We're selling a three-axis CNC upgrade set online, mostly to home workshops and small shops, and I need the motor for it: a NEMA 34 stepper motor with the shaft coupling already on, so the buyer bolts it up, clamps the ball screw and runs. It has to hold 10 N m, still give 7 N m at 300 rpm, take 200 full steps a turn and reach 3,000 rpm. The set's supply is 60 V, 7 A, and its driver gives up to 8.2 A at the crest. The driver's cable ends in a keyed four-pole plug, 4.2 mm pitch. The ball screws have plain 10 mm ends, and I don't want play there. Some buyers will swap our coupling for a pulley with set screws.

The face is standard: 86 mm square, 73 mm pilot, M6 screws on a 69.6 mm square, 14 mm shaft standing out 37 mm. Keep the motor within 130 mm behind the face, the coupling within 65 mm in front, and the lot under 5 kg. The shaft must take 220 N sideways, 20 mm out, and a 60 N push inwards. It may hold still for hours in a 40 °C shop, with chips about, so IP30. It travels by courier in a plain carton and must arrive turning freely. People will lift it by its wires, and torn wires come back as returns.

We need 20,000 a year at a middling price: better than the cheapest, but buyers do compare. A motor factory will build it. They'll pay for moulds and dies, but only one press tool for the motor's iron, and they have no labour for pairing rotors with housings.

# The design

**Ten newton metres inside an 86 mm square**

The face fixes the width, so torque has to come from length and from a small air gap. 200 steps a turn means 50 rotor teeth and two phases. A plain reluctance motor could have those teeth too, but with no magnet it gives less torque for the same copper. I choose a hybrid: magnets between toothed iron cores.

A housing tube round the stator loses at once. The back iron is 4.6 mm thick at its thinnest, and a 3 mm tube wall would leave under 2 mm. So the stack is the housing, 85.5 mm across and 89 mm long, clamped between two end bells by four M4 × 115 screws. Its corners are cut back so that M6 heads and a key reach the mounting holes.

There are eight poles at 45°, which is 6.25 rotor pitches, so neighbouring poles sit a quarter pitch apart and belong to different phases. Each has six teeth 1.3 mm wide, 7.8 mm in all, on an 8 mm neck. The back iron carries half a neck's flux, so it needs 4 mm.

For the rotor I first consider one magnet between two long cores. In the 82 mm available each core would be 39.5 mm, with 50 × 1.3 × 39.5 = 2,568 mm² of tooth tips, fed by a ring of only 1,656 mm². Three sets with 11.5 mm cores have 748 mm² of tips a core, which the same ring feeds well. The rings are NdFeB N35SH, 49 × 17.1 × 3 mm. Aluminium spacers of 2 mm separate the sets, and the shaft is stainless 303, because magnetic steel would short the magnets from end to end.

The factory pays for one press tool, so the rotor sheets come out of the middle of the stator sheets, in 0.5 mm M400-50A. The rotor teeth stand a quarter pitch off the key. A core turned over is then half a pitch from its partner, and one sheet outline serves all six cores.

Each pole gets 25 turns of 1 mm copper. Four coils in series are about 22 m of wire, so 0.0172 × 22.2 / 0.785 = 0.49 ohm. The driver's 8.2 A crest is 5.8 A effective, and both phases together make 2 × 5.8² × 0.49 = just under 33 W cold. More turns would hold harder but fade sooner: at 300 rpm the current already swings at 250 Hz, where roughly 8.5 mH is 13.4 ohm.

**Keeping 0.08 mm open**

The rotor is 52.84 mm in a 53 mm bore. Any rotor must fit any housing, so the chain of parts between them has to be short. Each bell centres directly in the honed bore on eight ribs, and its bearing seat is turned in the same chucking. Half the spigot play (0.005), half the seat play (0.005), the seat's offset (0.01) and the rotor's (0.005) add up to 0.025 mm. Size bands, magnetic pull and side load take more. With 10 mm cores I estimate 0.024 mm left in the worst case. The 11.5 mm cores leave less, and heat opens the aluminium seats round the bearings; how much must still be worked out and tested.

The bearings are 6202, centred 101.5 mm apart. 220 N at 20 mm out puts 220 × 134 / 101.5 = 290 N on the front one, small against a static rating near 3.7 kN. The shaft sees 7.15 N m of bending there, about 22 MPa on 15 mm. Holding torque gives 31 MPa even if only the 12 mm circle inside the flats counts. Tripled for notches and combined, they make √(66² + 3 × 93²) = 174 MPa, still under the 190 MPa that 303 bears at least before it yields.

A wave washer behind the rear bearing pushes the rotor forward with 100 N. Its rate is 100 N/mm and the stack varies by ±0.25 mm, so a shim is picked from 0.1 mm steps after measuring the stack. For the stack alone that keeps 90 to 110 N. But each bearing may be 0.12 mm narrow, which takes up to 24 N for the two, and the bells' depths, the shaft's length and the spring's own scatter can take more. If the carton lands hard, the washer goes solid after 1.1 mm, while the rotor has 2 mm to the rear boss.

The bells are die-cast A380. At 20,000 a year the dies pay, and milling each bell from solid would not. Castings need draft and even walls, so the bearing boss is a 3.2 mm wall with ribs; a plain ring out to the bore would be 9 mm thick. Pilot and flange face are turned from the finished bearing seat.

**The coupling and the wires**

A rigid sleeve would force screw and motor into line through the bearings. I buy a 30 × 35 mm jaw coupling with clamp hubs, 14 and 10 mm, and a 98 Shore A spider rated 12.5 N m. The spider's legs are 0.15 mm fuller a flank than the room between the jaws, which removes the play. An M4 screw at 3.5 N m pulls about 4.4 kN, the hub's leverage nearly doubles it, and at 0.15 friction the hubs hold about 17 and 12 N m, degreased. The shaft has two flats at 90° for anyone who fits a pulley.

All 16 coil ends go into a passive FR4 ring board, which joins them into two phases and takes four 20 AWG leads. Joining them by hand would cost labour and invite wrong connections. A small cable tie straps the leads to the board ahead of their solder pads. They leave through a rubber grommet in an adhesive-lined sleeve, whose 8.2 mm bead sits behind a 5.8 mm throat. For the carton, two cable ties hold the sleeve to the front bell. They span the mounting holes, so the buyer cuts them off first.

**Building it**

The stack gets its slot liners and two moulded insulators, is wound by needle, and takes the wired board; then it is soldered, varnished, honed and painted. Cores, magnets and spacers are bonded on the shaft from the rear against its collar and ground, and the bearings are pressed on. Shim, washer and grommet go into the rear bell, then the stator, the rotor and the front bell. The screws are tightened crosswise to 1.4 N m. The rotor is magnetised only now, so it goes in without being pulled against the bore. Then come the coupling, the plug and the two cable ties. In service the spider can be changed; the bearings are greased for life.

**Against the brief**

- Holding 10 N m: to be tested at the shaft. With 10 mm cores and 26 turns I estimate 9.4 N m, 0.6 N m too little. Cores of 11.5 mm bring it to 9.4 × 11.5 / 10 = 10.8 N m, and 25 turns leave 10.8 × 25 / 26 = 10.4 N m; a torque bench must settle it. Heat isn't in that sum: at 106 °C the magnets are about a tenth weaker, which could leave some 9.4 N m, so a stronger magnet grade must be worked out first. At the screw it is missed when the spider is hot or the screw oily.
- 7 N m at 300 rpm: to be tested. 26 turns would give about 6.8 N m at best. Length changes little here, but fewer turns help: 25 give 6.8 × 26 / 25 = 7.1 N m at best. This margin and the hold's are thinner than the estimates behind them, so the bench decides, cold and hot.
- 3,000 rpm: to be tested, with under 1 N m expected there.
- 200 steps, driver, plug and standard face: met, by 50 teeth × 4, 5.8 A × 1.41 = 8.2 A, a keyed 2 × 2 plug at 4.2 mm, and an 86 mm face with 73 mm pilot, 6.5 mm holes on 69.6 mm and a 14 mm shaft 37 mm out.
- Supply: met for one motor, which takes 220 W at 7 N m and 300 rpm plus 46 W in hot copper, of 60 × 7 = 420 W. Three at once need about 800 W, so I must ask whether each axis has its own supply; a shared one must be larger.
- Plain 10 mm screw ends and pulleys with set screws: met, by the hub's bore and the shaft's flats.
- Length: met, 125 mm behind the face and 57 mm in front. A new coupling that stays within the 65 mm has yet to be found.
- Mass: about 4.0 kg estimated, inside 5 kg; to be weighed with guard and new coupling.
- 220 N sideways: met for bearings and shaft; the air gap under load is to be tested.
- 60 N push: not shown. Narrow bearings leave 90 - 24 = 66 N; if the other tolerances take over 6 N, the washer must be stronger. That sum is still to be done.
- IP30: met. The gap round the shaft is 1.8 mm, under the 2.5 mm probe, but fine dust can reach the front bearing's shield.
- Hours of holding at 40 °C: missed until there is a guard, and the heat is to be tested. About 0.058 m² at 12 W/m²K sheds 0.7 W/K, so 46 W hot brings the iron to about 106 °C in free air, and the copper, some 15 K hotter, to just over 120 °C. That is close to the limit of plain PET liners and 125 °C leads, and a guard adds to it. So the liners are PET film between aramid paper, leads and lead tie are made for 150 °C, and the grommet is FKM rubber. The sleeve needs a higher heat class too, but one whose adhesive holds at that heat has yet to be found. Iron that hot burns a hand, so a perforated guard must stand clear of it, within the 130 mm, and go on after the M6 screws, whose heads and key it would block. How it is fixed, and how much heat it holds back, must still be worked out.
- Lifting by the wires: 4.0 kg is 39 N against the tie's 80 N; the whole lead path needs a pull test.
- Courier drops: to be tested.
- No play at the screw: met while the spider is new, by its preload; how long that lasts is to be tested. The disc coupling has no spider to wear.
- One press tool for the iron: met, as the 138 rotor sheets come out of the 178 stator sheets.
- No pairing of rotors: to be tested, since it rests on what is left of the air gap. That is an estimated 0.024 mm with 10 mm cores. The longer rotor is pulled harder and its shaft bends more, so less is left, and that must be worked out again. The shim is still picked for each stack.
- Price: not costed; it must be before release, with guard and new coupling.

The coupling is the weak spot. At 60 °C the spider's rating falls to about 9 N m, below a held stall, and after hours of holding the shaft may heat it beyond that. On an oily screw the hub may slip at 7 to 8 N m. The instructions say "degrease". A metal coupling with two discs, which still lets screw and motor sit slightly out of line, must replace this one. It must pass a quarter more than the hold, 1.25 × 10.4 = 13 N m with the present magnets, hot and on an oily screw, at a higher price. There is also no brake: without current only about 0.2 N m holds the shaft, so a vertical axis can drop. That axis needs a spring-applied brake on its screw, sized for the heaviest head the set may carry, which the brief doesn't give.

The model that follows has no brake, guard, disc coupling or sleeve of a higher heat class yet. Next:

1. Add brake, guard, coupling and sleeve; release waits for all four.
2. Work out the magnet grade, the washer's preload and what the longer rotor leaves of the air gap, then bench-test and cost the motor; release waits for that too.

design.py (build123d, millimetres) builds the pieces and their assembly, and ends with product, the parts list, where each made piece names the folder of its shop programs. Its other words: bodies: what moves as one, the first standing still; joins: how the copies of a body hold; joints: a tree, each at 0 in the pose drawn; flexible: thin and springy; cables: drawn only; order: each copy with the way it comes from, and how far; show: about six seconds of the product at work; stands: false if it is held, hung or bolted down; mounted: what a wall, door or bench holds; in_place: wound, tied or threaded where it sits; yearly: how many are made in a year; spec: the ratings, loads, sizes and flows of such a product; drives: what moves each axis; tools: tool points with their payload; tolerances: datums, sizes and fits that matter, by piece. Part 1 of 2:

FILE: design.py
"""NEMA 34 two-phase hybrid stepper motor, 10 N m, with a clamping jaw coupling.

Round pieces are built along their own z. On the shaft's axis that z is the product's x,
with 0 at the flange face, and a piece's y points up.
"""
from bisect import bisect
from itertools import accumulate
from math import cos, degrees, hypot, radians, sin, sqrt, tan

from build123d import *


# Mounting face to NEMA 34
FRAME, FLANGE_T, FLANGE_R = 86, 10.5, 4.5
MOUNT_PITCH, MOUNT_D = 69.6, 6.5
PILOT_D, PILOT_H = 73, 1.6
RECESS_D, RECESS_DEPTH, RECESS_SLOPE = 53.5, 0.8, 1.2
OPENING_D = 17.6

# Body
FRONT_L, STACK_L, REAR_L = 19, 89, 17
BODY, RELIEF, RELIEF_R, SHOULDER_R = 85.5, 29, 7, 4.5  # across the flats; the corner reliefs, from the axis
STACK_FRONT = -FRONT_L
STACK_REAR = STACK_FRONT - STACK_L
STACK_MID = STACK_FRONT - STACK_L / 2

# Tie screws, M4
TIE_AT = (25.2, 38.4)  # the first of four, a quarter turn apart
POCKET_W, POCKET_DEPTH = 8.8, 5
TIE_D, TIE_HEAD_D, TIE_HEAD_H, TIE_SLOTS = 4, 7, 2.6, (30, 120, 90, 0)
CROSS_D, CROSS_W, CROSS_DEPTH, SLOT_DEPTH = 4.4, 0.9, 2.2, 1.1
M4_PITCH, M4_CORE_D, M4_POINT = 0.7, 3.3, 0.45
TIE_L, TIE_THREADED, TIE_HOLE_D, TIE_TAPPED, TIE_DRILLED = 115, 20, 4.5, 12.5, 14.5
LOCK_D, LOCK_BORE, LOCK_T = 7, 4.1, 1.2  # DIN 7980

# Die castings
DRAFT, CORE_DRAFT, STOCK, CAST_R, LEAD_IN, EDGE = 1, 2, 0.4, 1, 0.5, 0.3
ROOM, ROOM_R = 40.6, 4  # octagonal room for the end turns, from the axis to a side
FRONT_LEDGE, FRONT_FLOOR, WELL_D, REAR_FLOOR_T = -5.8, -2.6, 72, 2.6
BOSS_D, RIB_W, SPIGOT_L = 41.5, 4.6, 2  # eight ribs on each bearing boss centre the bell in the stator's bore
SPIGOT_PLAY, SEAT_PLAY, SHOULDER_D = 0.01, 0.01, 29
SEAT_TRUE = 0.02  # the bearing seat runs true to the spigot within this
CORED_D, CORED_DEPTH = 4.5, 14  # the four lugs without a screw are cored out

# Stator lamination. The die stacks to height, adding or dropping a sheet: 89 +-0.25 for the stator, 11.5 +0.1/-0.4 for a rotor core
SHEET = 0.5
MARK_AT, MARK_W, MARK_DEPTH = 15.5, 2.6, 0.4  # stacking grooves along each face
POLES, POLE_TEETH, POLE_TOOTH_PITCH = 8, 6, 6.9
BORE_D, NECK_W, SHOE_TIP, SHOE_BACK, SLOT_BACK, SLOT_R = 53, 8, 28.7, 30.1, 37.8, 0.8
TOOTH_W, TOOTH_H, GAP_ROOT_W = 1.3, 1.3, 0.9
PEG_D, PEG_H, STATOR_PEG_AT, ROTOR_PEG_AT = 2, 0.25, 40.8, 18  # half-sheared interlocks
STATOR_SHEETS = round(STACK_L / SHEET)
SHOE_ANGLE = (POLE_TEETH - 1) / 2 * POLE_TOOTH_PITCH + degrees(TOOTH_W / BORE_D)

# Rotor: three sets, each a magnet between two cores, all with north to the front; 50 teeth give 200 full steps a turn
AIR_GAP, ROTOR_TEETH, ROTOR_TOOTH_H, ROTOR_ROOT_W = 0.08, 50, 1.5, 0.7
ROTOR_RUN_OUT = 0.02  # a rotor sheet is the middle of a stator sheet, so its gaps end at the cut that parts the two
SETS, CORE_SHEETS, MAGNET_D, MAGNET_BORE, MAGNET_T = 3, 23, 49, 17.1, 3
SET_SPACER_BORE, SET_SPACER_T = 17.2, 2
SEAT_SPARE = 1  # the sets lie against the shaft's collar; their seat is longer, so that the shaft alone places the bearings
KEY_W, KEY_DEPTH, KEY_H, BOND = 4, 0.9, 0.8, 0.05  # each sheet has a key that lies in the shaft's keyway
ROTOR_D = BORE_D - 2 * AIR_GAP
CORE_L = CORE_SHEETS * SHEET
SET_L = 2 * CORE_L + MAGNET_T
ROTOR_L = SETS * SET_L + (SETS - 1) * SET_SPACER_T + SEAT_SPARE
ROTOR_FRONT, ROTOR_REAR = STACK_MID + ROTOR_L / 2, STACK_MID - ROTOR_L / 2  # the ends of the seat

# Shaft and bearings
SHAFT_D, SHAFT_BAND, FLAT_FROM, FLAT_DEPTH = 14, 0.011, 7, 1  # NEMA 34 shaft, 14 h6, with two flats
SHAFT_OUT, CORE_SEAT_D, FIT, CENTRE_D = 37, 17, 0.01, 3
BEARING_BORE, BEARING_D, BEARING_W, INNER_RING_D, SHIELD_D = 15, 35, 11, 21.4, 29  # 6202-2Z
COLLAR_D, COLLAR_L, UNDERCUT_W, UNDERCUT_DEPTH = 19.5, 4, 1, 0.2  # between the first core and the front bearing
SPACER_D, SPACER_BORE, SPACER_L = 21, 15.1, 3.5  # before the rear bearing
WAVE_D, WAVE_BORE, WAVE_T, WAVE_FITTED, WAVE_PRESS, WAVES = 34.4, 28.4, 0.5, 1.6, 0.2, 3  # it goes solid before the rotor meets the rear boss
SHIM_T = 0.5  # picked from 0.1 to 0.9 for each stack's measured length, so that the wave washer presses with 90 to 110 N
FRONT_BEARING = ROTOR_FRONT + COLLAR_L  # the rear face of each bearing
REAR_BEARING = ROTOR_REAR - SPACER_L - BEARING_W
FRONT_SEAT, REAR_SEAT = FRONT_BEARING + BEARING_W, REAR_BEARING - WAVE_FITTED - SHIM_T
JOURNAL_END, SHAFT_REAR = FRONT_SEAT + 1, REAR_BEARING - LEAD_IN

# Windings: 25 turns a pole, tight on the liners; four poles a phase, 0.49 ohm, 8.5 mH, 5.8 A. The winding needle has over 6 mm between two coils
COPPER_D, WIRE_D = 1, 1.05  # bare and over the enamel
WIRE_PITCH, LAYERS, ROWS, OUTER_ROW = 1.07, 5, 6, 37
JOG, JOG_AT, JOG_R, TAIL = 1.1, 6.5, 1.5, 0.6  # each coil end steps aside into its slot, and stands through the ring board
LINER_T, LINER_LEG, CUFF = 0.25, 4.6, 2  # a liner stands out of the stack by its cuff at both ends
INNER_ROW, LINER_L = OUTER_ROW - ROWS * WIRE_PITCH, STACK_L + 2 * CUFF

# End insulator and ring board
FOOT_H, FOOT_PLAY, FOOT_WALL, COVER_T, COVER_R, MOULD_DRAFT = 2.2, 0.15, 1.4, 3.2, 0.9, 0.6  # feet lift it over the cuffs
WALL_IN, WALL_T, WALL_H, WALL_R, FENCE_OUT, FENCE_W = 37.6, 1.5, 10.5, 2, 30, 14
RIB_AT, RIB_T, DOWEL_D, DOWEL_L = 39.5, 2, 1.8, 4  # a rib in each corner, with a dowel that goes into the slot's corner
POST_D, POST_HOLE_D, POST_H, POST_ANGLES = 1.6, 1.8, 2.4, (22.5, 157.5, 247.5)  # the posts enter the board before the coil ends do
TAIL_SLOT_W, TAIL_SLOT_AT, LEAD_NOTCH, LEAD_NOTCH_AT = 1, 5.5, (-3.5, 11.5), 3.8
BOARD_T, BOARD_OUT, BOARD_BORE, WIRE_HOLE_D = 1.2, 39.8, 56, 1.4
COVER_W = NECK_W + 2 * LINER_T
BOARD_FRONT = STACK_REAR - WALL_H

# Four 20 AWG leads for 150 C. A cable tie straps them to the ring board between two coils, and takes any pull before their pads
LEAD_D, LEAD_PITCH = 1.5, 2.8
LASH_ANGLE, LASH_AT, LASH_WEB, LASH_SLOT_L, LASH_SLOT_W, LASH_SQUEEZE = 112.5, 35.2, 3.4, 4, 1.3, 0.1
LASH_W, LASH_T, LASH_HEAD = 2.5, 1, (4, 4.4, 3.4)
PADS_AT = (34.4, 6.5)  # the middle of the four pads: from the axis, and past the tie
LEAD_LANE, LEAD_ASIDE, LEAD_BEND_R = 38.6, 8.2, 3 * LEAD_D  # they pass between the first coil and the bell's wall
BUNDLE_D = LEAD_D * (1 + sqrt(2))

# Jaw coupling, a stock unit of 30 x 35 with two clamp hubs
HUB_D, HUB_L, COUPLING_L, COUPLING_AT = 30, 11.5, 35, 22
JAW_L, JAW_ANGLE, FREE_BORE, HUB_EDGE, SLIT_W = 11.2, 45, 10, 0.4, 0.8
JAW_BORE, JAW_HOLLOW = 15.4, 0.45
CLAMP_AT, CLAMP_Z, CLAMP_SEAT, CLAMP_RECESS_D = 10.1, 5.5, 4.2, 7.3
CLAMP_D, CLAMP_L, CLAMP_HOLE_D, CAP_D, CAP_H, CAP_KEY, CAP_SOCKET = 4, 12, 4.3, 7, 4, 3, 2.2  # ISO 4762 M4x12
SPIDER_D, SPIDER_T, SPIDER_CORNER, SPIDER_EDGE, PAD_D, PAD_AT = 30.2, 10.4, 2, 0.8, 2.6, 12.6
SPIDER_PRELOAD, SPIDER_ROOT_D, SPIDER_CORE_D, SPIDER_CORE_T, SPIDER_BORE = 0.15, 14.6, 15, 4, 9  # its core lies back, clear of the shaft's end
FLAT_ANGLE, SLIT_ANGLE = 75, 20

# Lead exit
GROMMET_W, GROMMET_L, GROMMET_T, GROMMET_R, GROMMET_TIP_R = 13.5, 12.2, 2.5, 5.5, 0.8
EXIT_AT, EXIT_D = 5.5, 6.4  # the sleeve stands so far behind the stack
GRIP_D, GRIP_FROM = 5.8, 43.5  # the grommet's throat squeezes the sleeve, which is shrunk and bonded on the leads there
BEAD_D, BEAD_AT = 8.2, 41  # the sleeve runs through the wall and ends in a bead behind the throat
NOTCH_W, NOTCH_L, NOTCH_R, LIP_W, LIP_L, LIP_T, EXIT_FLARE = 10.6, 10.8, 4.5, 13.4, 5, 1, 1.7
NOTCH_INSIDE = ROOM - WALL_H * tan(radians(CORE_DRAFT))
PLUG_HEADING, PLUG_GAP, PLUG_W, PLUG_L, PLUG_PITCH = -40, 10, 9.6, 19.6, 4.2  # keyed 2 x 2 plug for the driver's cable
TOWER_W, CAVITY_D, CAVITY_L, LATCH_W = 3.7, 2.2, 6, 3.4
LATCH = [(6, 0), (8, 0), (8, 1.6), (13.5, 1.6), (13.5, 0.6), (16, 2), (16, 2.8), (1, 2.8), (1, 1.6), (6, 1.6)]

# Two cable ties round the front bell; each one's tail locks in the other's head
STRAP_W, STRAP_T, STRAP_AT = 3.6, 1.1, -14.6
HEAD_L, HEAD_W, HEAD_H, HEAD_R, HEAD_TAPER, HEAD_RISE, STUB = 5.8, 6.2, 4, 0.6, 7, 1.3, 1.4
TRACK_W, TRACK_DEPTH = 2.2, 0.25
STRAP_R, STRAP_OUT = SHOULDER_R + STRAP_T / 2, (BODY + STRAP_T) / 2
STRAP_BEND = RELIEF - SHOULDER_R + STRAP_R * tan(radians(22.5))  # where a strap leaves a face to span a relief
UPPER_HEAD, LOWER_HEAD = ((16.5, 50), 97), ((-STRAP_OUT, -17), 197)  # where the tail turns into the head, and its direction
TUBE_LINE, TUBE_BEND_R, TUBE_H, TUBE_T = [(7, 49.5), (-9, 48.2), (-24, 44.6)], 60, 3.4, 0.5
TUBE_W = STRAP_W + 2 * TUBE_T  # the red tube is threaded on the upper strap

SLEEVE = [(STACK_REAR - EXIT_AT, 0, BODY / 2 + GROMMET_T, EXIT_D), (-112.5, -1.2, 52, 8.4), (-107.5, -2.5, 57, 8), (-99, -2, 59.5, 8.2),
          (-88, 1, 57.5, 9.8), (-82, 2.3, 56.5, 8.8), (-73, 4, 55.5, 10.4), (-66, 5.4, 54, 9.2), (-49, 7, 52.5, 9), (-33, 10, 49.5, 8.6),
          (-21, 12, 47.3, 8.4), (STRAP_AT, 13, 46.7, 7.6), (-6, 15, 47.2, 8.2), (4, 17.6, 47.2, 7.8), (9, 18.7, 46.7, 9), (15, 20, 45, 7),
          (23.5, 23, 38.5, 8.2), (32, 26, 28, 9), (37.5, 29, 17, 6.6), (44, 32, 2, 6.5), (52, 30, -11, 7), (58.5, 26, -23, 7),
          (67.5, 22, -33.5, 6.5), (76.5, 16, -38.5, 6.5), (88, 6.5, -39, 6.5)]

AXIS_Z = BODY / 2 + STRAP_T  # the lower strap lies under the bell
AXIS = Plane((0, 0, AXIS_Z), x_dir=(0, 1, 0), z_dir=(1, 0, 0)).location
BASE = (Align.CENTER, Align.CENTER, Align.MIN)
TOP = (Align.CENTER, Align.CENTER, Align.MAX)


def polar(r, angle):
    return r * cos(radians(angle)), r * sin(radians(angle))


def turned(point, angle):
    x, y, *rest = point
    c, s = polar(1, angle)
    return (x * c - y * s, x * s + y * c, *rest)


def off_axis(point):
    return hypot(point.X, point.Y)


def around(points, count):
    return [turned(p, 360 * k / count) for k in range(count) for p in points]


def rounded(corners):
    """A face through corners (x, y) or (x, y, radius)."""
    with BuildSketch() as sketch:
        Polygon(*[c[:2] for c in corners], align=None)
        for radius in sorted({c[2] for c in corners if len(c) > 2}):
            spots = [Vector(c[:2]) for c in corners if c[2:] == (radius,)]
            fillet([v for v in sketch.vertices() if any((Vector(v) - s).length < 1e-6 for s in spots)], radius)
    return sketch.sketch


def ring(profile):
    """A solid of revolution about z through (r, z) or (r, z, radius)."""
    with BuildPart() as part:
        with BuildSketch(Plane.XZ):
            add(rounded(profile))
        revolve(axis=Axis.Z)
    return part.part


def body_corners(width, marks=False):
    """The outline of stack and bells: a square with four relieved corners."""
    half = width / 2
    side = [(half, -RELIEF, SHOULDER_R)]
    for y in (-MARK_AT, MARK_AT) if marks else ():
        side += [(half, y - MARK_W / 2), (half - MARK_DEPTH, y, MARK_W / 2), (half, y + MARK_W / 2)]
    return around(side + [(half, RELIEF, SHOULDER_R), (RELIEF, RELIEF, RELIEF_R)], 4)


def octagon(apothem, radius):
    return rounded(around([(apothem, apothem * tan(radians(180 / POLES)), radius)], POLES))


TIE_HOLES = around([TIE_AT], 4)
SPARE_HOLES = around([TIE_AT[::-1]], 4)
STATOR_PEGS, ROTOR_PEGS = (around([polar(r, 45)], 4) for r in (STATOR_PEG_AT, ROTOR_PEG_AT))
POSTS = [polar(RIB_AT, angle) for angle in POST_ANGLES]


# ---------------------------------------------------------------- end bells
def boss_sketch(grown):
    with BuildSketch() as sketch:
        Circle(BOSS_D / 2 + grown)
        with PolarLocations(0, POLES // 2, angular_range=180):
            Rectangle(BORE_D + 2 * (STOCK + grown), RIB_W + 2 * grown)
        fillet([v for v in sketch.vertices() if off_axis(v) > BORE_D / 2], LEAD_IN + grown)
        fillet([v for v in sketch.vertices() if off_axis(v) < BOSS_D / 2 + grown + 0.1], 2 * CAST_R - grown)
    return sketch.sketch


def bearing_boss(floor, seat):
    """The ribbed boss as cast, hanging from the floor at z = floor; the stack's face is z = 0."""
    tip, lean = -SPIGOT_L - STOCK, tan(radians(CORE_DRAFT))
    mouth, shoulder = BEARING_D / 2 - STOCK, seat - STOCK
    with BuildPart() as boss:
        loft([Pos(0, 0, z) * boss_sketch((z - tip) * lean) for z in (tip, floor)], ruled=True)
        with Locations((0, 0, floor)):
            Cylinder(BORE_D / 2 + 3, LEAD_IN, align=BASE)
        fillet([e for e in boss.edges().filter_by_position(Axis.Z, floor, floor) if e.length < BORE_D], CAST_R)
        add(ring([(0, tip), (mouth, tip), (mouth - (shoulder - tip) * lean, shoulder, CAST_R), (SHOULDER_D / 2, shoulder),
                  (SHOULDER_D / 2 - (floor - shoulder) * lean, floor, CAST_R), (0, floor)]), mode=Mode.SUBTRACT)
    return boss.part


def inner_cuts(seat):
    """What the lathe takes off a bell's inner side: joint face, spigot and bearing seat. The stack's face is z = 0."""
    spigot, bore, tip = (BORE_D - SPIGOT_PLAY) / 2, (BEARING_D + SEAT_PLAY) / 2, -SPIGOT_L
    return ring([(0, tip - 1), (FRAME, tip - 1), (FRAME, 0), (ROOM - 3, 0), (ROOM - 3, LEAD_IN), (spigot, LEAD_IN), (spigot, tip + LEAD_IN),
                 (spigot - LEAD_IN, tip), (bore + LEAD_IN, tip), (bore, tip + LEAD_IN), (bore, seat), (0, seat)])


def screw_pockets():
    """Four pockets for the tie screws' heads, each open to another edge of the flange."""
    with BuildPart() as pockets:
        with BuildSketch(Plane.XY.offset(-POCKET_DEPTH)):
            for k in range(4):
                with Locations(Rot(0, 0, 90 * k) * Pos(TIE_AT[0], TIE_AT[1] + POCKET_W / 2)):
                    SlotCenterToCenter(POCKET_W, POCKET_W - STOCK, rotation=90)
        extrude(amount=POCKET_DEPTH + STOCK, taper=-CORE_DRAFT)
    return pockets.part


def front_outside():
    """Flange and skirt of the front bell; the die parts at the flange's face."""
    with BuildPart() as outside:
        with BuildSketch(Plane.XY.offset(STOCK)):
            RectangleRounded(FRAME, FRAME, FLANGE_R)
        extrude(amount=-FLANGE_T - STOCK, taper=DRAFT)
        with BuildSketch(Plane.XY.offset(STOCK)):
            add(rounded(body_corners(FRAME)))
        extrude(amount=-FRONT_L - 2 * STOCK, taper=DRAFT)
    return outside.part


def front_casting():
    mouth = STACK_FRONT - STOCK
    with BuildPart() as bell:
        add(front_outside())
        recess, floor = RECESS_D / 2, PILOT_H - RECESS_DEPTH
        add(ring([(0, 0), (PILOT_D / 2 + STOCK + 0.1, 0), (PILOT_D / 2 + STOCK, PILOT_H), (recess, PILOT_H), (recess - RECESS_SLOPE, floor), (0, floor)]))
        with BuildPart(mode=Mode.SUBTRACT) as room:
            with BuildSketch(Plane.XY.offset(mouth)):
                add(octagon(ROOM, ROOM_R))
            extrude(amount=FRONT_LEDGE - mouth, taper=CORE_DRAFT)
            fillet(room.edges().group_by(Axis.Z)[-1], CAST_R)
            with BuildSketch(Plane.XY.offset(FRONT_LEDGE)):
                Circle(WELL_D / 2)
            extrude(amount=FRONT_FLOOR - FRONT_LEDGE, taper=3 * CORE_DRAFT)
            fillet(room.edges().group_by(Axis.Z)[-1], 2 * CAST_R)
        with Locations((0, 0, STACK_FRONT)):
            add(bearing_boss(FRONT_FLOOR - STACK_FRONT, FRONT_SEAT - STACK_FRONT))
        add(screw_pockets(), mode=Mode.SUBTRACT)
        with BuildSketch(Plane.XY.offset(FRONT_FLOOR)):
            Circle(OPENING_D / 2 - STOCK)
        extrude(amount=PILOT_H - FRONT_FLOOR, taper=CORE_DRAFT, mode=Mode.SUBTRACT)
        with BuildSketch(Plane.XY.offset(-FLANGE_T)):
            with GridLocations(MOUNT_PITCH, MOUNT_PITCH, 2, 2):
                Circle(MOUNT_D / 2 - STOCK / 2)
        extrude(amount=FLANGE_T + STOCK, taper=CORE_DRAFT, mode=Mode.SUBTRACT)
        with BuildSketch(Plane.XY.offset(mouth)):
            with Locations(*SPARE_HOLES):
                Circle(CORED_D / 2)
        extrude(amount=CORED_DEPTH, taper=CORE_DRAFT, mode=Mode.SUBTRACT)
    return bell.part


def make_front_bell():
    with BuildPart() as bell:
        add(front_casting())
        with Locations((0, 0, STACK_FRONT)):
            add(inner_cuts(FRONT_SEAT - STACK_FRONT), mode=Mode.SUBTRACT)
        pilot = PILOT_D / 2
        add(ring([(pilot, 0), (FRAME, 0), (FRAME, PILOT_H), (pilot - LEAD_IN, PILOT_H), (pilot, PILOT_H - LEAD_IN)]), mode=Mode.SUBTRACT)
        Hole(OPENING_D / 2)
        with GridLocations(MOUNT_PITCH, MOUNT_PITCH, 2, 2):
            CounterSinkHole(MOUNT_D / 2, MOUNT_D / 2 + EDGE, FLANGE_T + 1, 90)
        with Locations(*TIE_HOLES):
            Hole(TIE_HOLE_D / 2)
    return bell.part


def exit_notch():
    """The U in the rear bell's wall that takes the grommet; x across, y away from the stack."""
    lean = NOTCH_L / 2 * tan(radians(CORE_DRAFT))
    return rounded([(NOTCH_W / 2 + lean, -1), (NOTCH_W / 2 - lean, NOTCH_L, NOTCH_R), (-NOTCH_W / 2 + lean, NOTCH_L, NOTCH_R), (-NOTCH_W / 2 - lean, -1)])


def rear_outside():
    """The rear bell has its joint face at z = 0 and its closed end above."""
    with BuildPart() as outside:
        with BuildSketch(Plane.XY.offset(-STOCK)):
            add(rounded(body_corners(BODY)))
        extrude(amount=REAR_L + STOCK, taper=DRAFT)
        fillet(outside.edges().group_by(Axis.Z)[-1], CAST_R)
    return outside.part


def rear_casting():
    floor = REAR_L - REAR_FLOOR_T
    with BuildPart() as bell:
        add(rear_outside())
        with BuildPart(mode=Mode.SUBTRACT) as room:
            with BuildSketch(Plane.XY.offset(-STOCK)):
                add(octagon(ROOM, ROOM_R))
            extrude(amount=floor + STOCK, taper=CORE_DRAFT)
            fillet(room.edges().group_by(Axis.Z)[-1], CAST_R)
        add(bearing_boss(floor, STACK_REAR - REAR_SEAT))
        with BuildSketch(Plane.XZ.offset(-ROOM + 2)):
            add(exit_notch())
        extrude(amount=-6, mode=Mode.SUBTRACT)
        with BuildSketch(Plane.XY.offset(-STOCK)):
            with Locations(*TIE_HOLES):  # the bell is turned over, so these are the spare places
                Circle(CORED_D / 2)
        extrude(amount=CORED_DEPTH, taper=CORE_DRAFT, mode=Mode.SUBTRACT)
    return bell.part


def make_rear_bell():
    with BuildPart() as bell:
        add(rear_casting())
        add(inner_cuts(STACK_REAR - REAR_SEAT), mode=Mode.SUBTRACT)
        core, major = M4_CORE_D / 2, TIE_D / 2
        with Locations(*SPARE_HOLES):
            add(ring([(0, 0), (major + EDGE, 0), (major, EDGE), (major, TIE_TAPPED), (core, TIE_TAPPED), (core, TIE_DRILLED),
                      (0, TIE_DRILLED + core * tan(radians(20)))]), mode=Mode.SUBTRACT)
    return bell.part


# ---------------------------------------------------------------- stator
def slot_corners():
    """The winding slot between the poles at 0 and 45 degrees, run out into the bore."""
    half = [polar(BORE_D / 2 - 1, SHOE_ANGLE), (*polar(SHOE_TIP, SHOE_ANGLE), 0.4), (SHOE_BACK, NECK_W / 2, SLOT_R), (SLOT_BACK, NECK_W / 2, SLOT_R)]
    other = [turned((x, -y, *r), 360 / POLES) for x, y, *r in reversed(half)]
    return half + [(SLOT_BACK, SLOT_BACK * tan(radians(180 / POLES)), SLOT_R)] + other


def gap_corners(radius, pitch, depth, root_w, run_out):
    """The gap between two teeth, on +x; a positive depth goes outward. It runs out past the tips."""
    mouth, past = radius * radians(pitch) - TOOTH_W, run_out / abs(depth)
    flare = (mouth - root_w) / 2 * past
    return [(radius - past * depth, -mouth / 2 - flare), (radius + depth, -root_w / 2), (radius + depth, root_w / 2), (radius - past * depth, mouth / 2 + flare)]


def stator_gaps():
    gap = gap_corners(BORE_D / 2, POLE_TOOTH_PITCH, TOOTH_H, GAP_ROOT_W, EDGE)
    return [[turned(p, 360 * pole / POLES + (k - (POLE_TEETH - 2) / 2) * POLE_TOOTH_PITCH) for p in gap] for pole in range(POLES) for k in range(POLE_TEETH - 1)]


def interlocked(sketch, pegs, end):
    """One sheet of a stack. Its pegs stand in the pits of the next; the end sheet has holes in their place."""
    with BuildPart() as sheet:
        extrude(sketch, amount=SHEET)
        with Locations(*pegs):
            Cylinder(PEG_D / 2, SHEET if end else PEG_H, align=BASE, mode=Mode.SUBTRACT)
        if not end:
            with Locations(*[(x, y, SHEET) for x, y in pegs]):
                Cylinder(PEG_D / 2, PEG_H, align=BASE)
    return sheet.part


def stator_sketch():
    slot = rounded(slot_corners())
    with BuildSketch() as sketch:
        add(rounded(body_corners(BODY, marks=True)))
        Circle(BORE_D / 2, mode=Mode.SUBTRACT)
        with PolarLocations(0, POLES):
            add(slot, mode=Mode.SUBTRACT)
        add([Face(Wire.make_polygon(gap)) for gap in stator_gaps()], mode=Mode.SUBTRACT)
        with Locations(*TIE_HOLES, *SPARE_HOLES):
            Circle(TIE_HOLE_D / 2, mode=Mode.SUBTRACT)
    return sketch.sketch


def make_stator_lamination():
    return interlocked(stator_sketch(), STATOR_PEGS, end=False)


def make_stator_end_lamination():
    return interlocked(stator_sketch(), STATOR_PEGS, end=True)


def liner_corners():
    """The liner's outer face: it lies on both shoes, both necks and the back of the slot."""
    tip, *corners, last_tip = [Vector(c[:2]) for c in slot_corners()[1:-1]]
    return [corners[0] + (tip - corners[0]).normalized() * LINER_LEG, *corners, corners[-1] + (last_tip - corners[-1]).normalized() * LINER_LEG]


def make_slot_liner():
    with BuildPart() as liner:
        with BuildSketch():
            with BuildLine():
                FilletPolyline(*liner_corners(), radius=SLOT_R)
                offset(amount=LINER_T, side=Side.LEFT)
            make_face()
        extrude(amount=LINER_L, dir=(0, 0, 1))
    return liner.part


def coil_corners():
    """The wire round the pole on +x as (x, y, z, radius), with z = 0 in the middle of the stack. It comes out of the fence, steps to the
    next row on each front end turn, climbs to the next layer on a rear one, and goes into the wall."""
    side, end, radius = COVER_W / 2 + WIRE_D / 2, STACK_L / 2 + COVER_T + WIRE_D / 2, COVER_R + WIRE_D / 2
    turns, row, jog, tip = [], 0, -STACK_L / 2 - JOG_AT, BOARD_FRONT - BOARD_T - TAIL - STACK_MID
    for layer in range(LAYERS):
        y, z, r = (size + layer * WIRE_PITCH for size in (side, end, radius))
        way, last = (1, ROWS) if layer % 2 == 0 else (-1, 1)
        row += layer == LAYERS - 1  # the last layer has one turn less
        while row != last:
            x, next_x, row = INNER_ROW + row * WIRE_PITCH, INNER_ROW + (row + way) * WIRE_PITCH, row + way
            turns += [(x, y, z, r), (next_x, -y, z, r), (next_x, -y, -z, r), (next_x, y + WIRE_PITCH * (row == last), -z, r)]
    start, finish = ([(x + aside, at, tip, 0), (x + aside, at, jog - JOG, JOG_R), (x, at, jog, JOG_R)] for x, at, aside in ((INNER_ROW, side, -JOG), (OUTER_ROW, -y, JOG)))
    return start + turns[:-2] + finish[::-1]


COIL_TIPS = [Vector(coil_corners()[k][:3]) for k in (0, -1)]


def make_coil():
    with BuildPart() as coil:
        with BuildSketch(Plane(COIL_TIPS[0])):
            Circle(WIRE_D / 2)
        sweep(path=bent(coil_corners()))
    return coil.part


def make_end_insulator():
    """Stands on the pole necks with z = 0, between the liners' cuffs: a cover and a fence for each pole, and a wall round all.
    The winding needle lays each coil's start in a slot of the fence, and its finish in a slot of the wall."""
    fence_in, wall_out, height = FENCE_OUT - WALL_T, WALL_IN + WALL_T, WALL_H - FOOT_H
    above, middle, foot_w = Plane.XY.offset(FOOT_H), (fence_in + wall_out) / 2, NECK_W - 2 * FOOT_PLAY
    with BuildPart() as saddle:
        with BuildSketch(above), Locations((middle, 0)):
            Rectangle(wall_out - fence_in, foot_w)
        extrude(amount=-FOOT_H, taper=MOULD_DRAFT)
        with BuildSketch(Plane.YZ.offset(FENCE_OUT - 0.5)):
            add(rounded([(COVER_W / 2, FOOT_H), (COVER_W / 2 - 0.02, COVER_T, COVER_R), (-COVER_W / 2 + 0.02, COVER_T, COVER_R), (-COVER_W / 2, FOOT_H)]))
        extrude(amount=WALL_IN - FENCE_OUT + 1)
        with BuildSketch(above), Locations((FENCE_OUT - WALL_T / 2, 0)):
            RectangleRounded(WALL_T, FENCE_W, 0.5)
        extrude(amount=height, taper=MOULD_DRAFT)
        with BuildSketch(), Locations((middle, 0)):  # the foot is hollow
            RectangleRounded(wall_out - fence_in - 2 * FOOT_WALL, foot_w - 2 * FOOT_WALL, 0.5)
        extrude(amount=COVER_T - FOOT_WALL, taper=MOULD_DRAFT, mode=Mode.SUBTRACT)
    with BuildPart() as corner:
        with BuildSketch(above), Locations((RIB_AT + RIB_T / 4, 0)):
            SlotCenterToCenter(RIB_T / 2, RIB_T)
        extrude(amount=height, taper=MOULD_DRAFT)
        lean = (FOOT_H + DOWEL_L) * tan(radians(MOULD_DRAFT))
        with Locations((RIB_AT, 0)):
            add(ring([(0, FOOT_H), (DOWEL_D / 2, FOOT_H), (DOWEL_D / 2 - lean, 1 - DOWEL_L), (DOWEL_D / 2 - LEAD_IN, -DOWEL_L), (0, -DOWEL_L)]))
    with BuildPart() as insulator:
        extrude(above * octagon(wall_out, WALL_R), amount=height, taper=MOULD_DRAFT)
        extrude(above * octagon(WALL_IN, WALL_R), amount=height, taper=-MOULD_DRAFT, mode=Mode.SUBTRACT)
        with BuildSketch(Plane.XZ.offset(-WALL_IN + 1)):  # way out for the leads
            left, right = LEAD_NOTCH
            Polygon((left, LEAD_NOTCH_AT), (right, LEAD_NOTCH_AT), (right + LEAD_IN, WALL_H), (left - LEAD_IN, WALL_H), align=None)
        extrude(amount=-4, mode=Mode.SUBTRACT)
        with PolarLocations(0, POLES):
            add(saddle.part)
        with PolarLocations(0, POLES, start_angle=180 / POLES):
            add(corner.part)
        with BuildPart(mode=Mode.PRIVATE) as slot:
            with BuildSketch(Plane.XY.offset(TAIL_SLOT_AT)):
                Rectangle(2 * WALL_T, TAIL_SLOT_W)
            extrude(amount=WALL_H - TAIL_SLOT_AT, taper=-MOULD_DRAFT)
        with PolarLocations(0, POLES), Locations(*[(tip.X, -tip.Y) for tip in COIL_TIPS]):  # the rear insulator is turned over
            add(slot.part, mode=Mode.SUBTRACT)
        with Locations(*[(x, y, WALL_H) for x, y in POSTS]):  # three posts key the ring board
            add(ring([(0, 0), (POST_D / 2, 0), (POST_D / 2 - 0.03, POST_H - LEAD_IN), (POST_D / 2 - EDGE, POST_H), (0, POST_H)]))
    return insulator.part


COIL_STARTS, COIL_ENDS = ([turned((tip.X, tip.Y), 90 + 360 * k / POLES) for k in range(POLES)] for tip in COIL_TIPS)
LEAD_SIGNS = [(1, 1), (-1, -1), (-1, 1), (1, -1)]  # red, yellow, blue, green: outward or inward in the bundle, and near the board or far from it
LEAD_PADS = [turned((PADS_AT[0] + out * LEAD_PITCH / 2, PADS_AT[1] - near * LEAD_PITCH / 2), LASH_ANGLE) for out, near in LEAD_SIGNS]
BOARD_POSTS = [(-x, y) for x, y in POSTS]


def make_ring_board():
    with BuildPart() as board:
        with BuildSketch():
            add(octagon(BOARD_OUT, WALL_R))
            Circle(BOARD_BORE / 2, mode=Mode.SUBTRACT)
            with Locations(*COIL_STARTS, *COIL_ENDS, *LEAD_PADS):
                Circle(WIRE_HOLE_D / 2, mode=Mode.SUBTRACT)
            with Locations(*BOARD_POSTS):
                Circle(POST_HOLE_D / 2, mode=Mode.SUBTRACT)
            with PolarLocations(LASH_AT, 1, start_angle=LASH_ANGLE), GridLocations(LASH_WEB + LASH_SLOT_W, 0, 2, 1):  # for the lead tie
                SlotOverall(LASH_SLOT_L, LASH_SLOT_W, rotation=90, mode=Mode.SUBTRACT)
        extrude(amount=BOARD_T)
    return board.part


def make_lead_tie():
    """Closed round the board's web and the four leads; x is outward, and z = 0 is the board's back."""
    web, bundle, top = LASH_WEB / 2, LEAD_D - LASH_SQUEEZE, BOARD_T + 2 * LEAD_D - LASH_SQUEEZE
    with BuildPart() as tie:
        with BuildSketch(Plane.XZ):
            add(rounded([(web + LASH_T, -LASH_T, LASH_T), (web + LASH_T, BOARD_T), (bundle + LASH_T, top + LASH_T, LASH_T + EDGE),
                         (-bundle - LASH_T, top + LASH_T), (-web - LASH_T, BOARD_T), (-web - LASH_T, -LASH_T, LASH_T)]))
            add(rounded([(web, 0), (web, BOARD_T), (bundle, top, EDGE), (-bundle, top, EDGE), (-web, BOARD_T), (-web, 0)]), mode=Mode.SUBTRACT)
        extrude(amount=LASH_W / 2, both=True)
        with Locations((-bundle - LASH_T / 2, 0, top)):
            Box(*LASH_HEAD, align=BASE)
            Box(LASH_T, LASH_W, LASH_HEAD[2] + LASH_T, align=BASE)
    return tie.part


# ---------------------------------------------------------------- rotor
def rotor_gaps():
    """The teeth stand a quarter pitch off the key, so a core that is turned over is half a pitch off its partner."""
    pitch = 360 / ROTOR_TEETH
    gap = gap_corners(ROTOR_D / 2, pitch, -ROTOR_TOOTH_H, ROTOR_ROOT_W, ROTOR_RUN_OUT)
    return [[turned(p, (k + 0.25) * pitch) for p in reversed(gap)] for k in range(ROTOR_TEETH)]


def rotor_sketch():
    with BuildSketch() as sketch:
        Circle(ROTOR_D / 2)
        add([Face(Wire.make_polygon(gap)) for gap in rotor_gaps()], mode=Mode.SUBTRACT)
        Circle((CORE_SEAT_D + BOND) / 2, mode=Mode.SUBTRACT)
        with Locations((CORE_SEAT_D / 2, 0)):
            RectangleRounded(2 * KEY_H, KEY_W - BOND, 0.25)
    return sketch.sketch


def make_rotor_lamination():
    return interlocked(rotor_sketch(), ROTOR_PEGS, end=False)


def make_rotor_end_lamination():
    return interlocked(rotor_sketch(), ROTOR_PEGS, end=True)


def washer(outside, bore, length, edge=0):
    with BuildPart() as part:
        with BuildSketch():
            Circle(outside / 2)
            Circle(bore / 2, mode=Mode.SUBTRACT)
        extrude(amount=length)
        if edge:
            chamfer(part.edges().filter_by(GeomType.CIRCLE), edge)
    return part.part


def make_magnet():
    return washer(MAGNET_D, MAGNET_BORE, MAGNET_T, EDGE)


def make_set_spacer():
    return washer(MAGNET_D, SET_SPACER_BORE, SET_SPACER_T)


def make_bearing_spacer():
    return washer(SPACER_D, SPACER_BORE, SPACER_L, EDGE)


def make_shim():
    return washer(WAVE_D, WAVE_BORE, SHIM_T)


def shaft_profile():
    """(r, z) from the output end to the rear end."""
    out, journal, collar, seat = (SHAFT_D - FIT) / 2, (BEARING_BORE + FIT) / 2, COLLAR_D / 2, CORE_SEAT_D / 2
    return [(out - LEAD_IN, SHAFT_OUT), (out, SHAFT_OUT - LEAD_IN), (out, JOURNAL_END + 1), (journal, JOURNAL_END), (journal, FRONT_BEARING),
            (collar, FRONT_BEARING), (collar, ROTOR_FRONT), (seat, ROTOR_FRONT), (seat, ROTOR_REAR + EDGE), (seat - EDGE, ROTOR_REAR),
            (journal, ROTOR_REAR), (journal, SHAFT_REAR + LEAD_IN), (journal - LEAD_IN, SHAFT_REAR)]


def make_shaft():
    centre = CENTRE_D / 2 / tan(radians(30))
    with BuildPart() as shaft:
        add(ring([(0, SHAFT_OUT - centre), (CENTRE_D / 2, SHAFT_OUT), *shaft_profile(), (CENTRE_D / 2, SHAFT_REAR), (0, SHAFT_REAR + centre)]))
        with Locations((0, 0, ROTOR_FRONT - UNDERCUT_W)):  # the first sheet lies flat on the collar
            add(washer(COLLAR_D, CORE_SEAT_D - 2 * UNDERCUT_DEPTH, UNDERCUT_W), mode=Mode.SUBTRACT)
        with Locations((0, 0, FLAT_FROM)), PolarLocations(SHAFT_D / 2, 2, start_angle=-90, angular_range=180):
            Box(2 * FLAT_DEPTH, SHAFT_D, SHAFT_OUT, align=BASE, mode=Mode.SUBTRACT)
        with BuildSketch(Plane.YZ.offset(CORE_SEAT_D / 2 - KEY_DEPTH)):  # keyway for the cores, run out through the collar
            with Locations((0, STACK_MID + COLLAR_L / 2)):
                Rectangle(KEY_W, ROTOR_L + COLLAR_L)
        extrude(amount=COLLAR_D / 2, mode=Mode.SUBTRACT)
    return shaft.part


def make_bearing_inner_ring():
    return washer(INNER_RING_D, BEARING_BORE, BEARING_W, LEAD_IN)


def make_bearing_outer_ring():
    with BuildPart() as outer:
        add(washer(BEARING_D, INNER_RING_D + 0.2, BEARING_W))
        chamfer(outer.edges().filter_by(GeomType.CIRCLE).sort_by(SortBy.RADIUS)[-2:], LEAD_IN)
        with Locations((0, 0, 0), (0, 0, BEARING_W - EDGE)):  # the shields lie back
            Cylinder(SHIELD_D / 2, EDGE, align=BASE, mode=Mode.SUBTRACT)
    return outer.part


def make_wave_washer():
    """Three waves, drawn a little higher than the gap that it sits in."""
    swing, steps = (WAVE_FITTED + WAVE_PRESS - WAVE_T) / 2, 12 * WAVES
    def section(k):
        z = WAVE_FITTED / 2 + swing * cos(radians(360 * WAVES * k / steps))
        return Face(Wire.make_polygon([(*polar(d / 2, 360 * k / steps), z + t / 2) for d, t in
                                       ((WAVE_BORE, -WAVE_T), (WAVE_D, -WAVE_T), (WAVE_D, WAVE_T), (WAVE_BORE, WAVE_T))]))
    with BuildPart() as spring:
        for half in range(2):
            loft([section(k) for k in range(half * steps // 2, (half + 1) * steps // 2 + 1)])
    return spring.part


# ---------------------------------------------------------------- coupling
def flank(side, fuller=0):
    """Three points of a jaw's hollow flank, from inside out; the jaw stands on +y."""
    angle, inner, outer = 90 + side * JAW_ANGLE / 2, JAW_BORE / 2, HUB_D / 2
    across = Vector(polar(1, angle - side * 90))
    return [Vector(polar(r, angle)) + across * (sag + fuller) for r, sag in
            ((inner - 1, -0.9 * JAW_HOLLOW), ((inner + outer) / 2, JAW_HOLLOW), (outer + 1, -0.9 * JAW_HOLLOW))]


def jaw_sketch(fuller=0):
    """One jaw, longer inward and outward than the hub leaves it."""
    left, right = flank(1, fuller), flank(-1, fuller)
    with BuildSketch() as jaw:
        with BuildLine():
            ThreePointArc(*right)
            ThreePointArc(right[2], (0, HUB_D / 2 + 1), left[2])
            ThreePointArc(*left)
            ThreePointArc(left[0], (0, JAW_BORE / 2 - 1), right[0])
        make_face()
    return jaw.sketch


def hub(bore):
    """Back face at z = 0, slit on +x, jaws on +y and -y, the screw's head on +y. The bore's chamfers lead the shaft in."""
    r, b, j, tip, e = HUB_D / 2, (bore + FIT) / 2, JAW_BORE / 2, HUB_L + JAW_L, HUB_EDGE
    lead, jaw = EDGE, jaw_sketch()
    with BuildPart() as part:
        add(ring([(b + lead, 0), (r - e, 0), (r, e), (r, tip - e), (r - e, tip), (j + e, tip), (j, tip - e), (j, HUB_L), (b + lead, HUB_L), (b, HUB_L - lead), (b, lead)]))
        with BuildSketch(Plane.XY.offset(HUB_L)):
            Circle(HUB_D)
            with PolarLocations(0, 2):
                add(jaw, mode=Mode.SUBTRACT)
        extrude(amount=JAW_L, mode=Mode.SUBTRACT)
        with Locations(Plane((CLAMP_AT, CLAMP_SEAT, CLAMP_Z), z_dir=(0, 1, 0))):
            Cylinder(CLAMP_RECESS_D / 2, r, align=BASE, mode=Mode.SUBTRACT)
            Cylinder(CLAMP_HOLE_D / 2, CLAMP_SEAT, align=TOP, mode=Mode.SUBTRACT)
            Cylinder(CLAMP_D / 2, HUB_D, align=TOP, mode=Mode.SUBTRACT)
        Box(r, SLIT_W, HUB_L, align=(Align.MIN, Align.CENTER, Align.MIN), mode=Mode.SUBTRACT)
    return part.part


def make_motor_hub():
    return hub(SHAFT_D)  # 14 H7; it goes on at any angle, and clamps about 17 N m on the degreased shaft


def make_output_hub():
    return hub(FREE_BORE)  # 10 H7, for a ball screw's end; it clamps about 12 N m there when both are degreased


def leg_sketch(less):
    """The leg on +y, between two jaws' hollow flanks."""
    left = [Vector(turned(p, -45)) for p in flank(1, SPIDER_PRELOAD - less)]
    right = [Vector(turned(p, 45)) for p in flank(-1, SPIDER_PRELOAD - less)]
    with BuildSketch() as leg:
        with BuildLine():
            ThreePointArc(*left)
            Polyline(left[2], (0, HUB_D), right[2])
            ThreePointArc(*right)
            Line(right[0], left[0])
        make_face()
        Circle(SPIDER_D / 2 - less, mode=Mode.INTERSECT)
    return leg.sketch


def make_spider():
    """Four crowned legs, a little fuller than the room between the jaws; pads keep the hubs apart."""
    half, gap = SPIDER_T / 2, COUPLING_L - 2 * HUB_L
    less = half * tan(radians(DRAFT))
    tip = SPIDER_D / 2 - 2 * less
    with BuildPart() as leg:
        loft([leg_sketch(0), Pos(0, 0, half) * leg_sketch(less)], ruled=True)
        Cylinder(SPIDER_ROOT_D / 2, SPIDER_T, mode=Mode.SUBTRACT)
        fillet([e for e in leg.edges().group_by(Axis.Z)[-1] if JAW_BORE / 2 < off_axis(e @ 0.5) < tip], SPIDER_CORNER)
        fillet([e for e in leg.edges() if off_axis(e @ 0.5) > tip and (e @ 0.5).Z > less], SPIDER_EDGE)
        with Locations((0, PAD_AT, half)):
            Cone(PAD_D / 2, PAD_D / 3, gap / 2 - half, align=BASE)
    with BuildPart() as spider:
        Cylinder(SPIDER_CORE_D / 2, SPIDER_CORE_T / 2, align=BASE)
        with PolarLocations(0, 4):
            add(leg.part)
        Cylinder(SPIDER_BORE / 2, half, align=BASE, mode=Mode.SUBTRACT)
        mirror(about=Plane.XY)
    return spider.part


def shank(d, length):
    return [(0, -length), (d / 2 - M4_POINT, -length), (d / 2, M4_POINT - length), (d / 2, 0)]


def make_clamp_screw():
    with BuildPart() as screw:
        add(ring([*shank(CLAMP_D, CLAMP_L), (CAP_D / 2, 0), (CAP_D / 2, CAP_H, LEAD_IN), (0, CAP_H)]))
        with BuildSketch(Plane.XY.offset(CAP_H)):
            RegularPolygon(CAP_KEY / 2, 6, major_radius=False)
        extrude(amount=-CAP_SOCKET, mode=Mode.SUBTRACT)
    return screw.part


def make_tie_screw():
    rim, crown = (TIE_HEAD_D / 2, TIE_HEAD_H / 2), (0, TIE_HEAD_H)
    with BuildPart() as screw:
        with BuildSketch(Plane.XZ):
            with BuildLine():
                Polyline(crown, *shank(TIE_D, TIE_L), (TIE_HEAD_D / 2, 0), rim)
                TangentArc(crown, rim, tangent=(1, 0))
            make_face()
        revolve(axis=Axis.Z)
        for plane in (Plane.XZ, Plane.YZ):  # cross recess
            with BuildSketch(plane), Locations(crown):
                Trapezoid(CROSS_D, CROSS_DEPTH, 55, rotation=180, align=(Align.CENTER, Align.MIN))
            extrude(amount=CROSS_W / 2, both=True, mode=Mode.SUBTRACT)
        with Locations((0, 0, TIE_HEAD_H)):  # slot
            Box(TIE_HEAD_D, CROSS_W, SLOT_DEPTH, align=TOP, mode=Mode.SUBTRACT)
    return screw.part


def make_lock_washer():
    with BuildPart() as lock:
        add(washer(LOCK_D, LOCK_BORE, LOCK_T))
        Box(LOCK_D, EDGE, LOCK_T, align=(Align.MIN, Align.CENTER, Align.MIN), mode=Mode.SUBTRACT)
    return lock.part


# ---------------------------------------------------------------- lead exit, sleeve, ties
def grommet_hole():
    """Its throat grips the sleeve; it opens inward for the sleeve's bead, and its mouth is chamfered."""
    hole, squeeze, top, bottom = GRIP_D / 2, (EXIT_D - GRIP_D) / 2, BODY / 2 + GROMMET_T, NOTCH_INSIDE - LIP_T
    return Plane((0, 0, EXIT_AT), z_dir=(0, 1, 0)) * ring([(0, bottom), (hole + EXIT_FLARE, bottom), (BEAD_D / 2 - squeeze, BEAD_AT),
                                                           (hole, GRIP_FROM), (hole, top - LEAD_IN), (hole + LEAD_IN, top), (0, top)])


def make_grommet():
    """Lies like the rear bell: z away from the stack, y up. Flange and lip hold it on the wall, and the stack shuts it in."""
    with BuildPart() as grommet:
        with BuildSketch(Plane.XZ.offset(-BODY / 2)):
            half = GROMMET_W / 2
            add(rounded([(half, 0, GROMMET_TIP_R), (half, GROMMET_L, GROMMET_R), (-half, GROMMET_L, GROMMET_R), (-half, 0, GROMMET_TIP_R)]))
        extrude(amount=-GROMMET_T)
        fillet(grommet.edges().group_by(Axis.Y)[-1], LEAD_IN)
        with BuildSketch(Plane.XZ.offset(-BODY / 2)):
            add(exit_notch())
            split(bisect_by=Plane.XZ, keep=Keep.BOTTOM)
        extrude(amount=BODY / 2 - NOTCH_INSIDE)
        with BuildSketch(Plane.XZ.offset(-NOTCH_INSIDE)):
            RectangleRounded(LIP_W, LIP_L, GROMMET_TIP_R, align=(Align.CENTER, Align.MIN))
        extrude(amount=LIP_T)
        add(grommet_hole(), mode=Mode.SUBTRACT)
    return grommet.part


def sleeve_sections(count):
    """Planes along the sleeve, each with its diameter; they do not twist."""
    points = [Vector(p[:3]) for p in SLEEVE]
    runs = [0, *accumulate((b - a).length for a, b in zip(points, points[1:]))]
    line = Edge.make_spline(points, [Vector(0, 0, 1), Vector(polar(1, PLUG_HEADING))], parameters=runs, scale=False)
    sections, across = [], Vector(0, 1, 0)
    for k in range(count):
        run, way = runs[-1] * k / (count - 1), line % (k / (count - 1))
        i = min(bisect(runs, run), len(runs) - 1)
        share = (run - runs[i - 1]) / (runs[i] - runs[i - 1])
        across = (across - way * across.dot(way)).normalized()
        sections.append((Plane(line @ (k / (count - 1)), x_dir=across, z_dir=way), SLEEVE[i - 1][3] * (1 - share) + SLEEVE[i][3] * share))
    return sections

def make_sleeve():
    """Its wall thickens where it has shrunk further."""
    sections, wall = sleeve_sections(110), EXIT_D ** 2 - BUNDLE_D ** 2
    x, y, top, _ = SLEEVE[0]
    with BuildPart() as sleeve:
        for less, mode in ((0, Mode.ADD), (wall, Mode.SUBTRACT)):
            loft([Face(Wire.make_circle(sqrt(d ** 2 - less) / 2, plane)) for plane, d in sections], mode=mode)
        with Locations(Pos(x, y) * Rot(0, 0, 90)):
            add(ring([(BUNDLE_D / 2, top), (EXIT_D / 2, top), (EXIT_D / 2, GRIP_FROM), (BEAD_D / 2, BEAD_AT),
                      (sqrt(BEAD_D ** 2 - wall) / 2, BEAD_AT), (BUNDLE_D / 2, GRIP_FROM)]))
    return sleeve.part


def make_plug():
    """Along x from its wire end: four contact towers, one of them keyed, and a latch."""
    with BuildPart() as plug:
        Box(PLUG_L / 2, PLUG_W, PLUG_W, align=(Align.MIN, Align.CENTER, Align.CENTER))
        with BuildSketch(Plane.YZ.offset(PLUG_L / 2)) as towers:
            with GridLocations(PLUG_PITCH, PLUG_PITCH, 2, 2):
                Rectangle(TOWER_W, TOWER_W)
            chamfer(towers.vertices().group_by(Axis.Y)[0].sort_by(Axis.X)[:2], TOWER_W / 4)
        extrude(amount=PLUG_L / 2)
        for x, depth in ((0, CAVITY_L), (PLUG_L, -CAVITY_L)):
            with BuildSketch(Plane.YZ.offset(x)), GridLocations(PLUG_PITCH, PLUG_PITCH, 2, 2):
                Circle(CAVITY_D / 2)
            extrude(amount=depth, mode=Mode.SUBTRACT)
        with BuildSketch(Plane.XZ), Locations((0, PLUG_W / 2)):
            Polygon(*LATCH, align=None)
        extrude(amount=LATCH_W / 2, both=True)
    return plug.part


def bent(corners):
    """Straights and tangent arcs through (x, y, z, radius)."""
    points, edges = [Vector(c[:3]) for c in corners], []
    start = points[0]
    for before, at, after, (*_, radius) in zip(points, points[1:], points[2:], corners[1:]):
        into, out = (at - before).normalized(), (after - at).normalized()
        reach = radius * tan(radians(into.get_angle(out)) / 2)
        edges += [Edge.make_line(start, at - into * reach), Edge.make_tangent_arc(at - into * reach, into, at + out * reach)]
        start = at + out * reach
    return Wire(edges + [Edge.make_line(start, points[-1])])


def strap(line, thickness, width, track=False):
    with BuildPart() as band:
        with BuildSketch(Plane(line @ 0, x_dir=(0, 0, 1), z_dir=line % 0)):
            RectangleRounded(width, thickness, 0.45 * thickness)
            if track:
                with Locations((0, thickness / 2)):
                    Rectangle(TRACK_W, 2 * TRACK_DEPTH, mode=Mode.SUBTRACT)
        sweep(path=line)
    return band.part


def cable_tie(own, other, corners):
    """A head, and a strap from it through corners (x, y, radius) into the other tie's head."""
    (spot, angle), (lock, lock_angle) = own, other
    head = Pos(spot) * Rot(0, 0, angle) * Pos(HEAD_RISE, 0)
    root = (head * Pos(STRAP_T / 2, HEAD_L / 2 - 1)).position
    neck = (head * Pos(STRAP_T / 2, HEAD_L / 2 + 1.5)).position
    tail = Vector(lock) + Vector(polar(HEAD_RISE + HEAD_H + STUB, lock_angle))
    line = bent([(*root, 0), (*neck, 3), *[(x, y, 0, r) for x, y, r in corners], (*lock, 0, 1), (*tail, 0)])
    with BuildPart() as tie:
        with BuildSketch(Plane(head * Plane.YZ.location)):
            Rectangle(HEAD_L, HEAD_W)
        extrude(amount=HEAD_H, taper=HEAD_TAPER)
        fillet(tie.edges(), HEAD_R)
        with Locations(head):
            Box(3 * HEAD_H, STRAP_T, STRAP_W, mode=Mode.SUBTRACT)
        add(strap(line, STRAP_T, STRAP_W, track=True))
    return tie.part


def make_upper_tie():
    first, middle, last = TUBE_LINE
    return cable_tie(UPPER_HEAD, LOWER_HEAD, [(first[0] + 1.5, first[1] + 0.1, 5), (*middle, TUBE_BEND_R), (last[0] - 4, last[1] - 1, STRAP_R), (-STRAP_OUT, STRAP_BEND, STRAP_R)])


def make_lower_tie():
    spans = around([(-STRAP_OUT, -STRAP_BEND, STRAP_R), (-STRAP_BEND, -STRAP_OUT, STRAP_R)], 4)[:6]
    return cable_tie(LOWER_HEAD, UPPER_HEAD, spans)


def make_tie_sleeve():
    first, middle, last = TUBE_LINE
    line = bent([(*first, 0, 0), (*middle, 0, TUBE_BEND_R), (*last, 0, 0)])
    with BuildPart() as tube:
        add(strap(line, TUBE_H, TUBE_W))
        add(strap(line, TUBE_H - 2 * TUBE_T, TUBE_W - 2 * TUBE_T), mode=Mode.SUBTRACT)
    return tube.part


def on_axis(x, angle=0, over=False):
    """A place on the shaft's axis; over turns the piece over about its x."""
    return AXIS * Pos(0, 0, x) * Rot(0, 0, angle) * Rot(180 * over, 0, 0)


CORES = [(ROTOR_REAR + SEAT_SPARE + k * (SET_L + SET_SPACER_T) + over * SET_L, over) for k in range(SETS) for over in (False, True)]
MOTOR_HUB = on_axis(COUPLING_AT, SLIT_ANGLE)
OUTPUT_HUB = on_axis(COUPLING_AT + COUPLING_L, SLIT_ANGLE - 90, over=True)
PLUG_PLACE = Pos(*SLEEVE[-1][:2], PLUG_W / 2) * Rot(0, 0, PLUG_HEADING) * Pos(PLUG_GAP, 0)
LASH_PLACE = on_axis(BOARD_FRONT - BOARD_T, LASH_ANGLE) * Pos(LASH_AT, 0)
CLAMP_PLACE = Plane((CLAMP_AT, CLAMP_SEAT, CLAMP_Z), z_dir=(0, 1, 0)).location

if __name__ == "__main__":
    stator_sheet, rotor_sheet, rotor_end = make_stator_lamination(), make_rotor_lamination(), make_rotor_end_lamination()
    liner, insulator, coil = make_slot_liner(), make_end_insulator(), make_coil()
    magnet, set_spacer = make_magnet(), make_set_spacer()
    inner_ring, outer_ring = make_bearing_inner_ring(), make_bearing_outer_ring()
    tie_screw, lock_washer, clamp_screw = make_tie_screw(), make_lock_washer(), make_clamp_screw()
    assembly = Compound(children=[
        on_axis(0) * make_front_bell(),  # Front bell-1
        on_axis(STACK_REAR, 180, over=True) * make_rear_bell(),  # Rear bell-1
        *[on_axis(STACK_REAR + k * SHEET) * stator_sheet for k in range(STATOR_SHEETS - 1)],  # Stator lamination
        on_axis(STACK_FRONT - SHEET) * make_stator_end_lamination(),  # Stator end lamination-1
        *[on_axis(STACK_REAR - CUFF, 360 * k / POLES) * liner for k in range(POLES)],  # Slot liner
        on_axis(STACK_FRONT) * insulator,  # End insulator-1
        on_axis(STACK_REAR, 180, over=True) * insulator,  # End insulator-2
        *[on_axis(STACK_MID, 90 + 360 * k / POLES) * coil for k in range(POLES)],  # Coil
        on_axis(BOARD_FRONT - BOARD_T) * make_ring_board(),  # Ring board-1
        LASH_PLACE * make_lead_tie(),  # Lead tie-1
        on_axis(0, FLAT_ANGLE) * make_shaft(),  # Shaft-1
        *[on_axis(x, FLAT_ANGLE, over) * Pos(0, 0, k * SHEET) * rotor_sheet for x, over in CORES for k in range(CORE_SHEETS - 1)],  # Rotor lamination
        *[on_axis(x, FLAT_ANGLE, over) * Pos(0, 0, CORE_L - SHEET) * rotor_end for x, over in CORES],  # Rotor end lamination
        *[on_axis(x + CORE_L) * magnet for x, _ in CORES[::2]],  # Magnet
        *[on_axis(x) * set_spacer for x, _ in CORES[1:-1:2]],  # Set spacer
        on_axis(ROTOR_REAR - SPACER_L) * make_bearing_spacer(),  # Bearing spacer-1
        *[on_axis(x) * inner_ring for x in (FRONT_BEARING, REAR_BEARING)],  # Bearing inner ring
        *[on_axis(x) * outer_ring for x in (FRONT_BEARING, REAR_BEARING)],  # Bearing outer ring
        on_axis(REAR_SEAT) * make_shim(),  # Shim-1
        on_axis(REAR_SEAT + SHIM_T) * make_wave_washer(),  # Wave washer-1
        *[on_axis(-POCKET_DEPTH) * Pos(x, y) * lock_washer for x, y in TIE_HOLES],  # Lock washer
        *[on_axis(LOCK_T - POCKET_DEPTH) * Pos(x, y) * Rot(0, 0, slot) * tie_screw for (x, y), slot in zip(TIE_HOLES, TIE_SLOTS)],  # Tie screw
        MOTOR_HUB * make_motor_hub(),  # Motor hub-1
        on_axis(COUPLING_AT + COUPLING_L / 2, SLIT_ANGLE + 45) * make_spider(),  # Spider-1
        OUTPUT_HUB * make_output_hub(),  # Output hub-1
        *[place * CLAMP_PLACE * clamp_screw for place in (MOTOR_HUB, OUTPUT_HUB)],  # Clamp screw
        on_axis(STACK_REAR, 180, over=True) * make_grommet(),  # Grommet-1
        Pos(0, 0, AXIS_Z) * make_sleeve(),  # Sleeve-1
        PLUG_PLACE * make_plug(),  # Plug-1
        on_axis(STRAP_AT) * make_upper_tie(),  # Upper tie-1
        on_axis(STRAP_AT) * make_lower_tie(),  # Lower tie-1
        on_axis(STRAP_AT) * make_tie_sleeve(),  # Tie sleeve-1
    ])


def copies(name, first, last=None):
    return [f"{name}-{k}" for k in (range(1, first + 1) if last is None else range(first, last + 1))]


STATOR = copies("Stator lamination", STATOR_SHEETS - 1) + ["Stator end lamination-1"]
CORE_COPIES = [copies("Rotor lamination", k * (CORE_SHEETS - 1) + 1, (k + 1) * (CORE_SHEETS - 1)) + [f"Rotor end lamination-{k + 1}"] for k in range(2 * SETS)]
FRONT, REAR = [1, 0, 0], [-1, 0, 0]


def put(names, way, travel):
    return {"put": names if isinstance(names, list) else [names], "from": list(way), "travel": travel}


def stacked(name, sheets, way):
    return {"group": name, "steps": [{"put": sheets[:1]}] + [put(sheet, way, 3) for sheet in sheets[1:]]}


def rotor_steps():
    """The sets go on from the rear, against the shaft's collar."""
    steps = []
    for k in reversed(range(2 * SETS)):
        steps.append(put(f"@core {k + 1}", REAR, 110))
        if k:
            steps.append(put(f"Magnet-{(k + 1) // 2}" if k % 2 else f"Set spacer-{k // 2}", REAR, 110))
    return steps
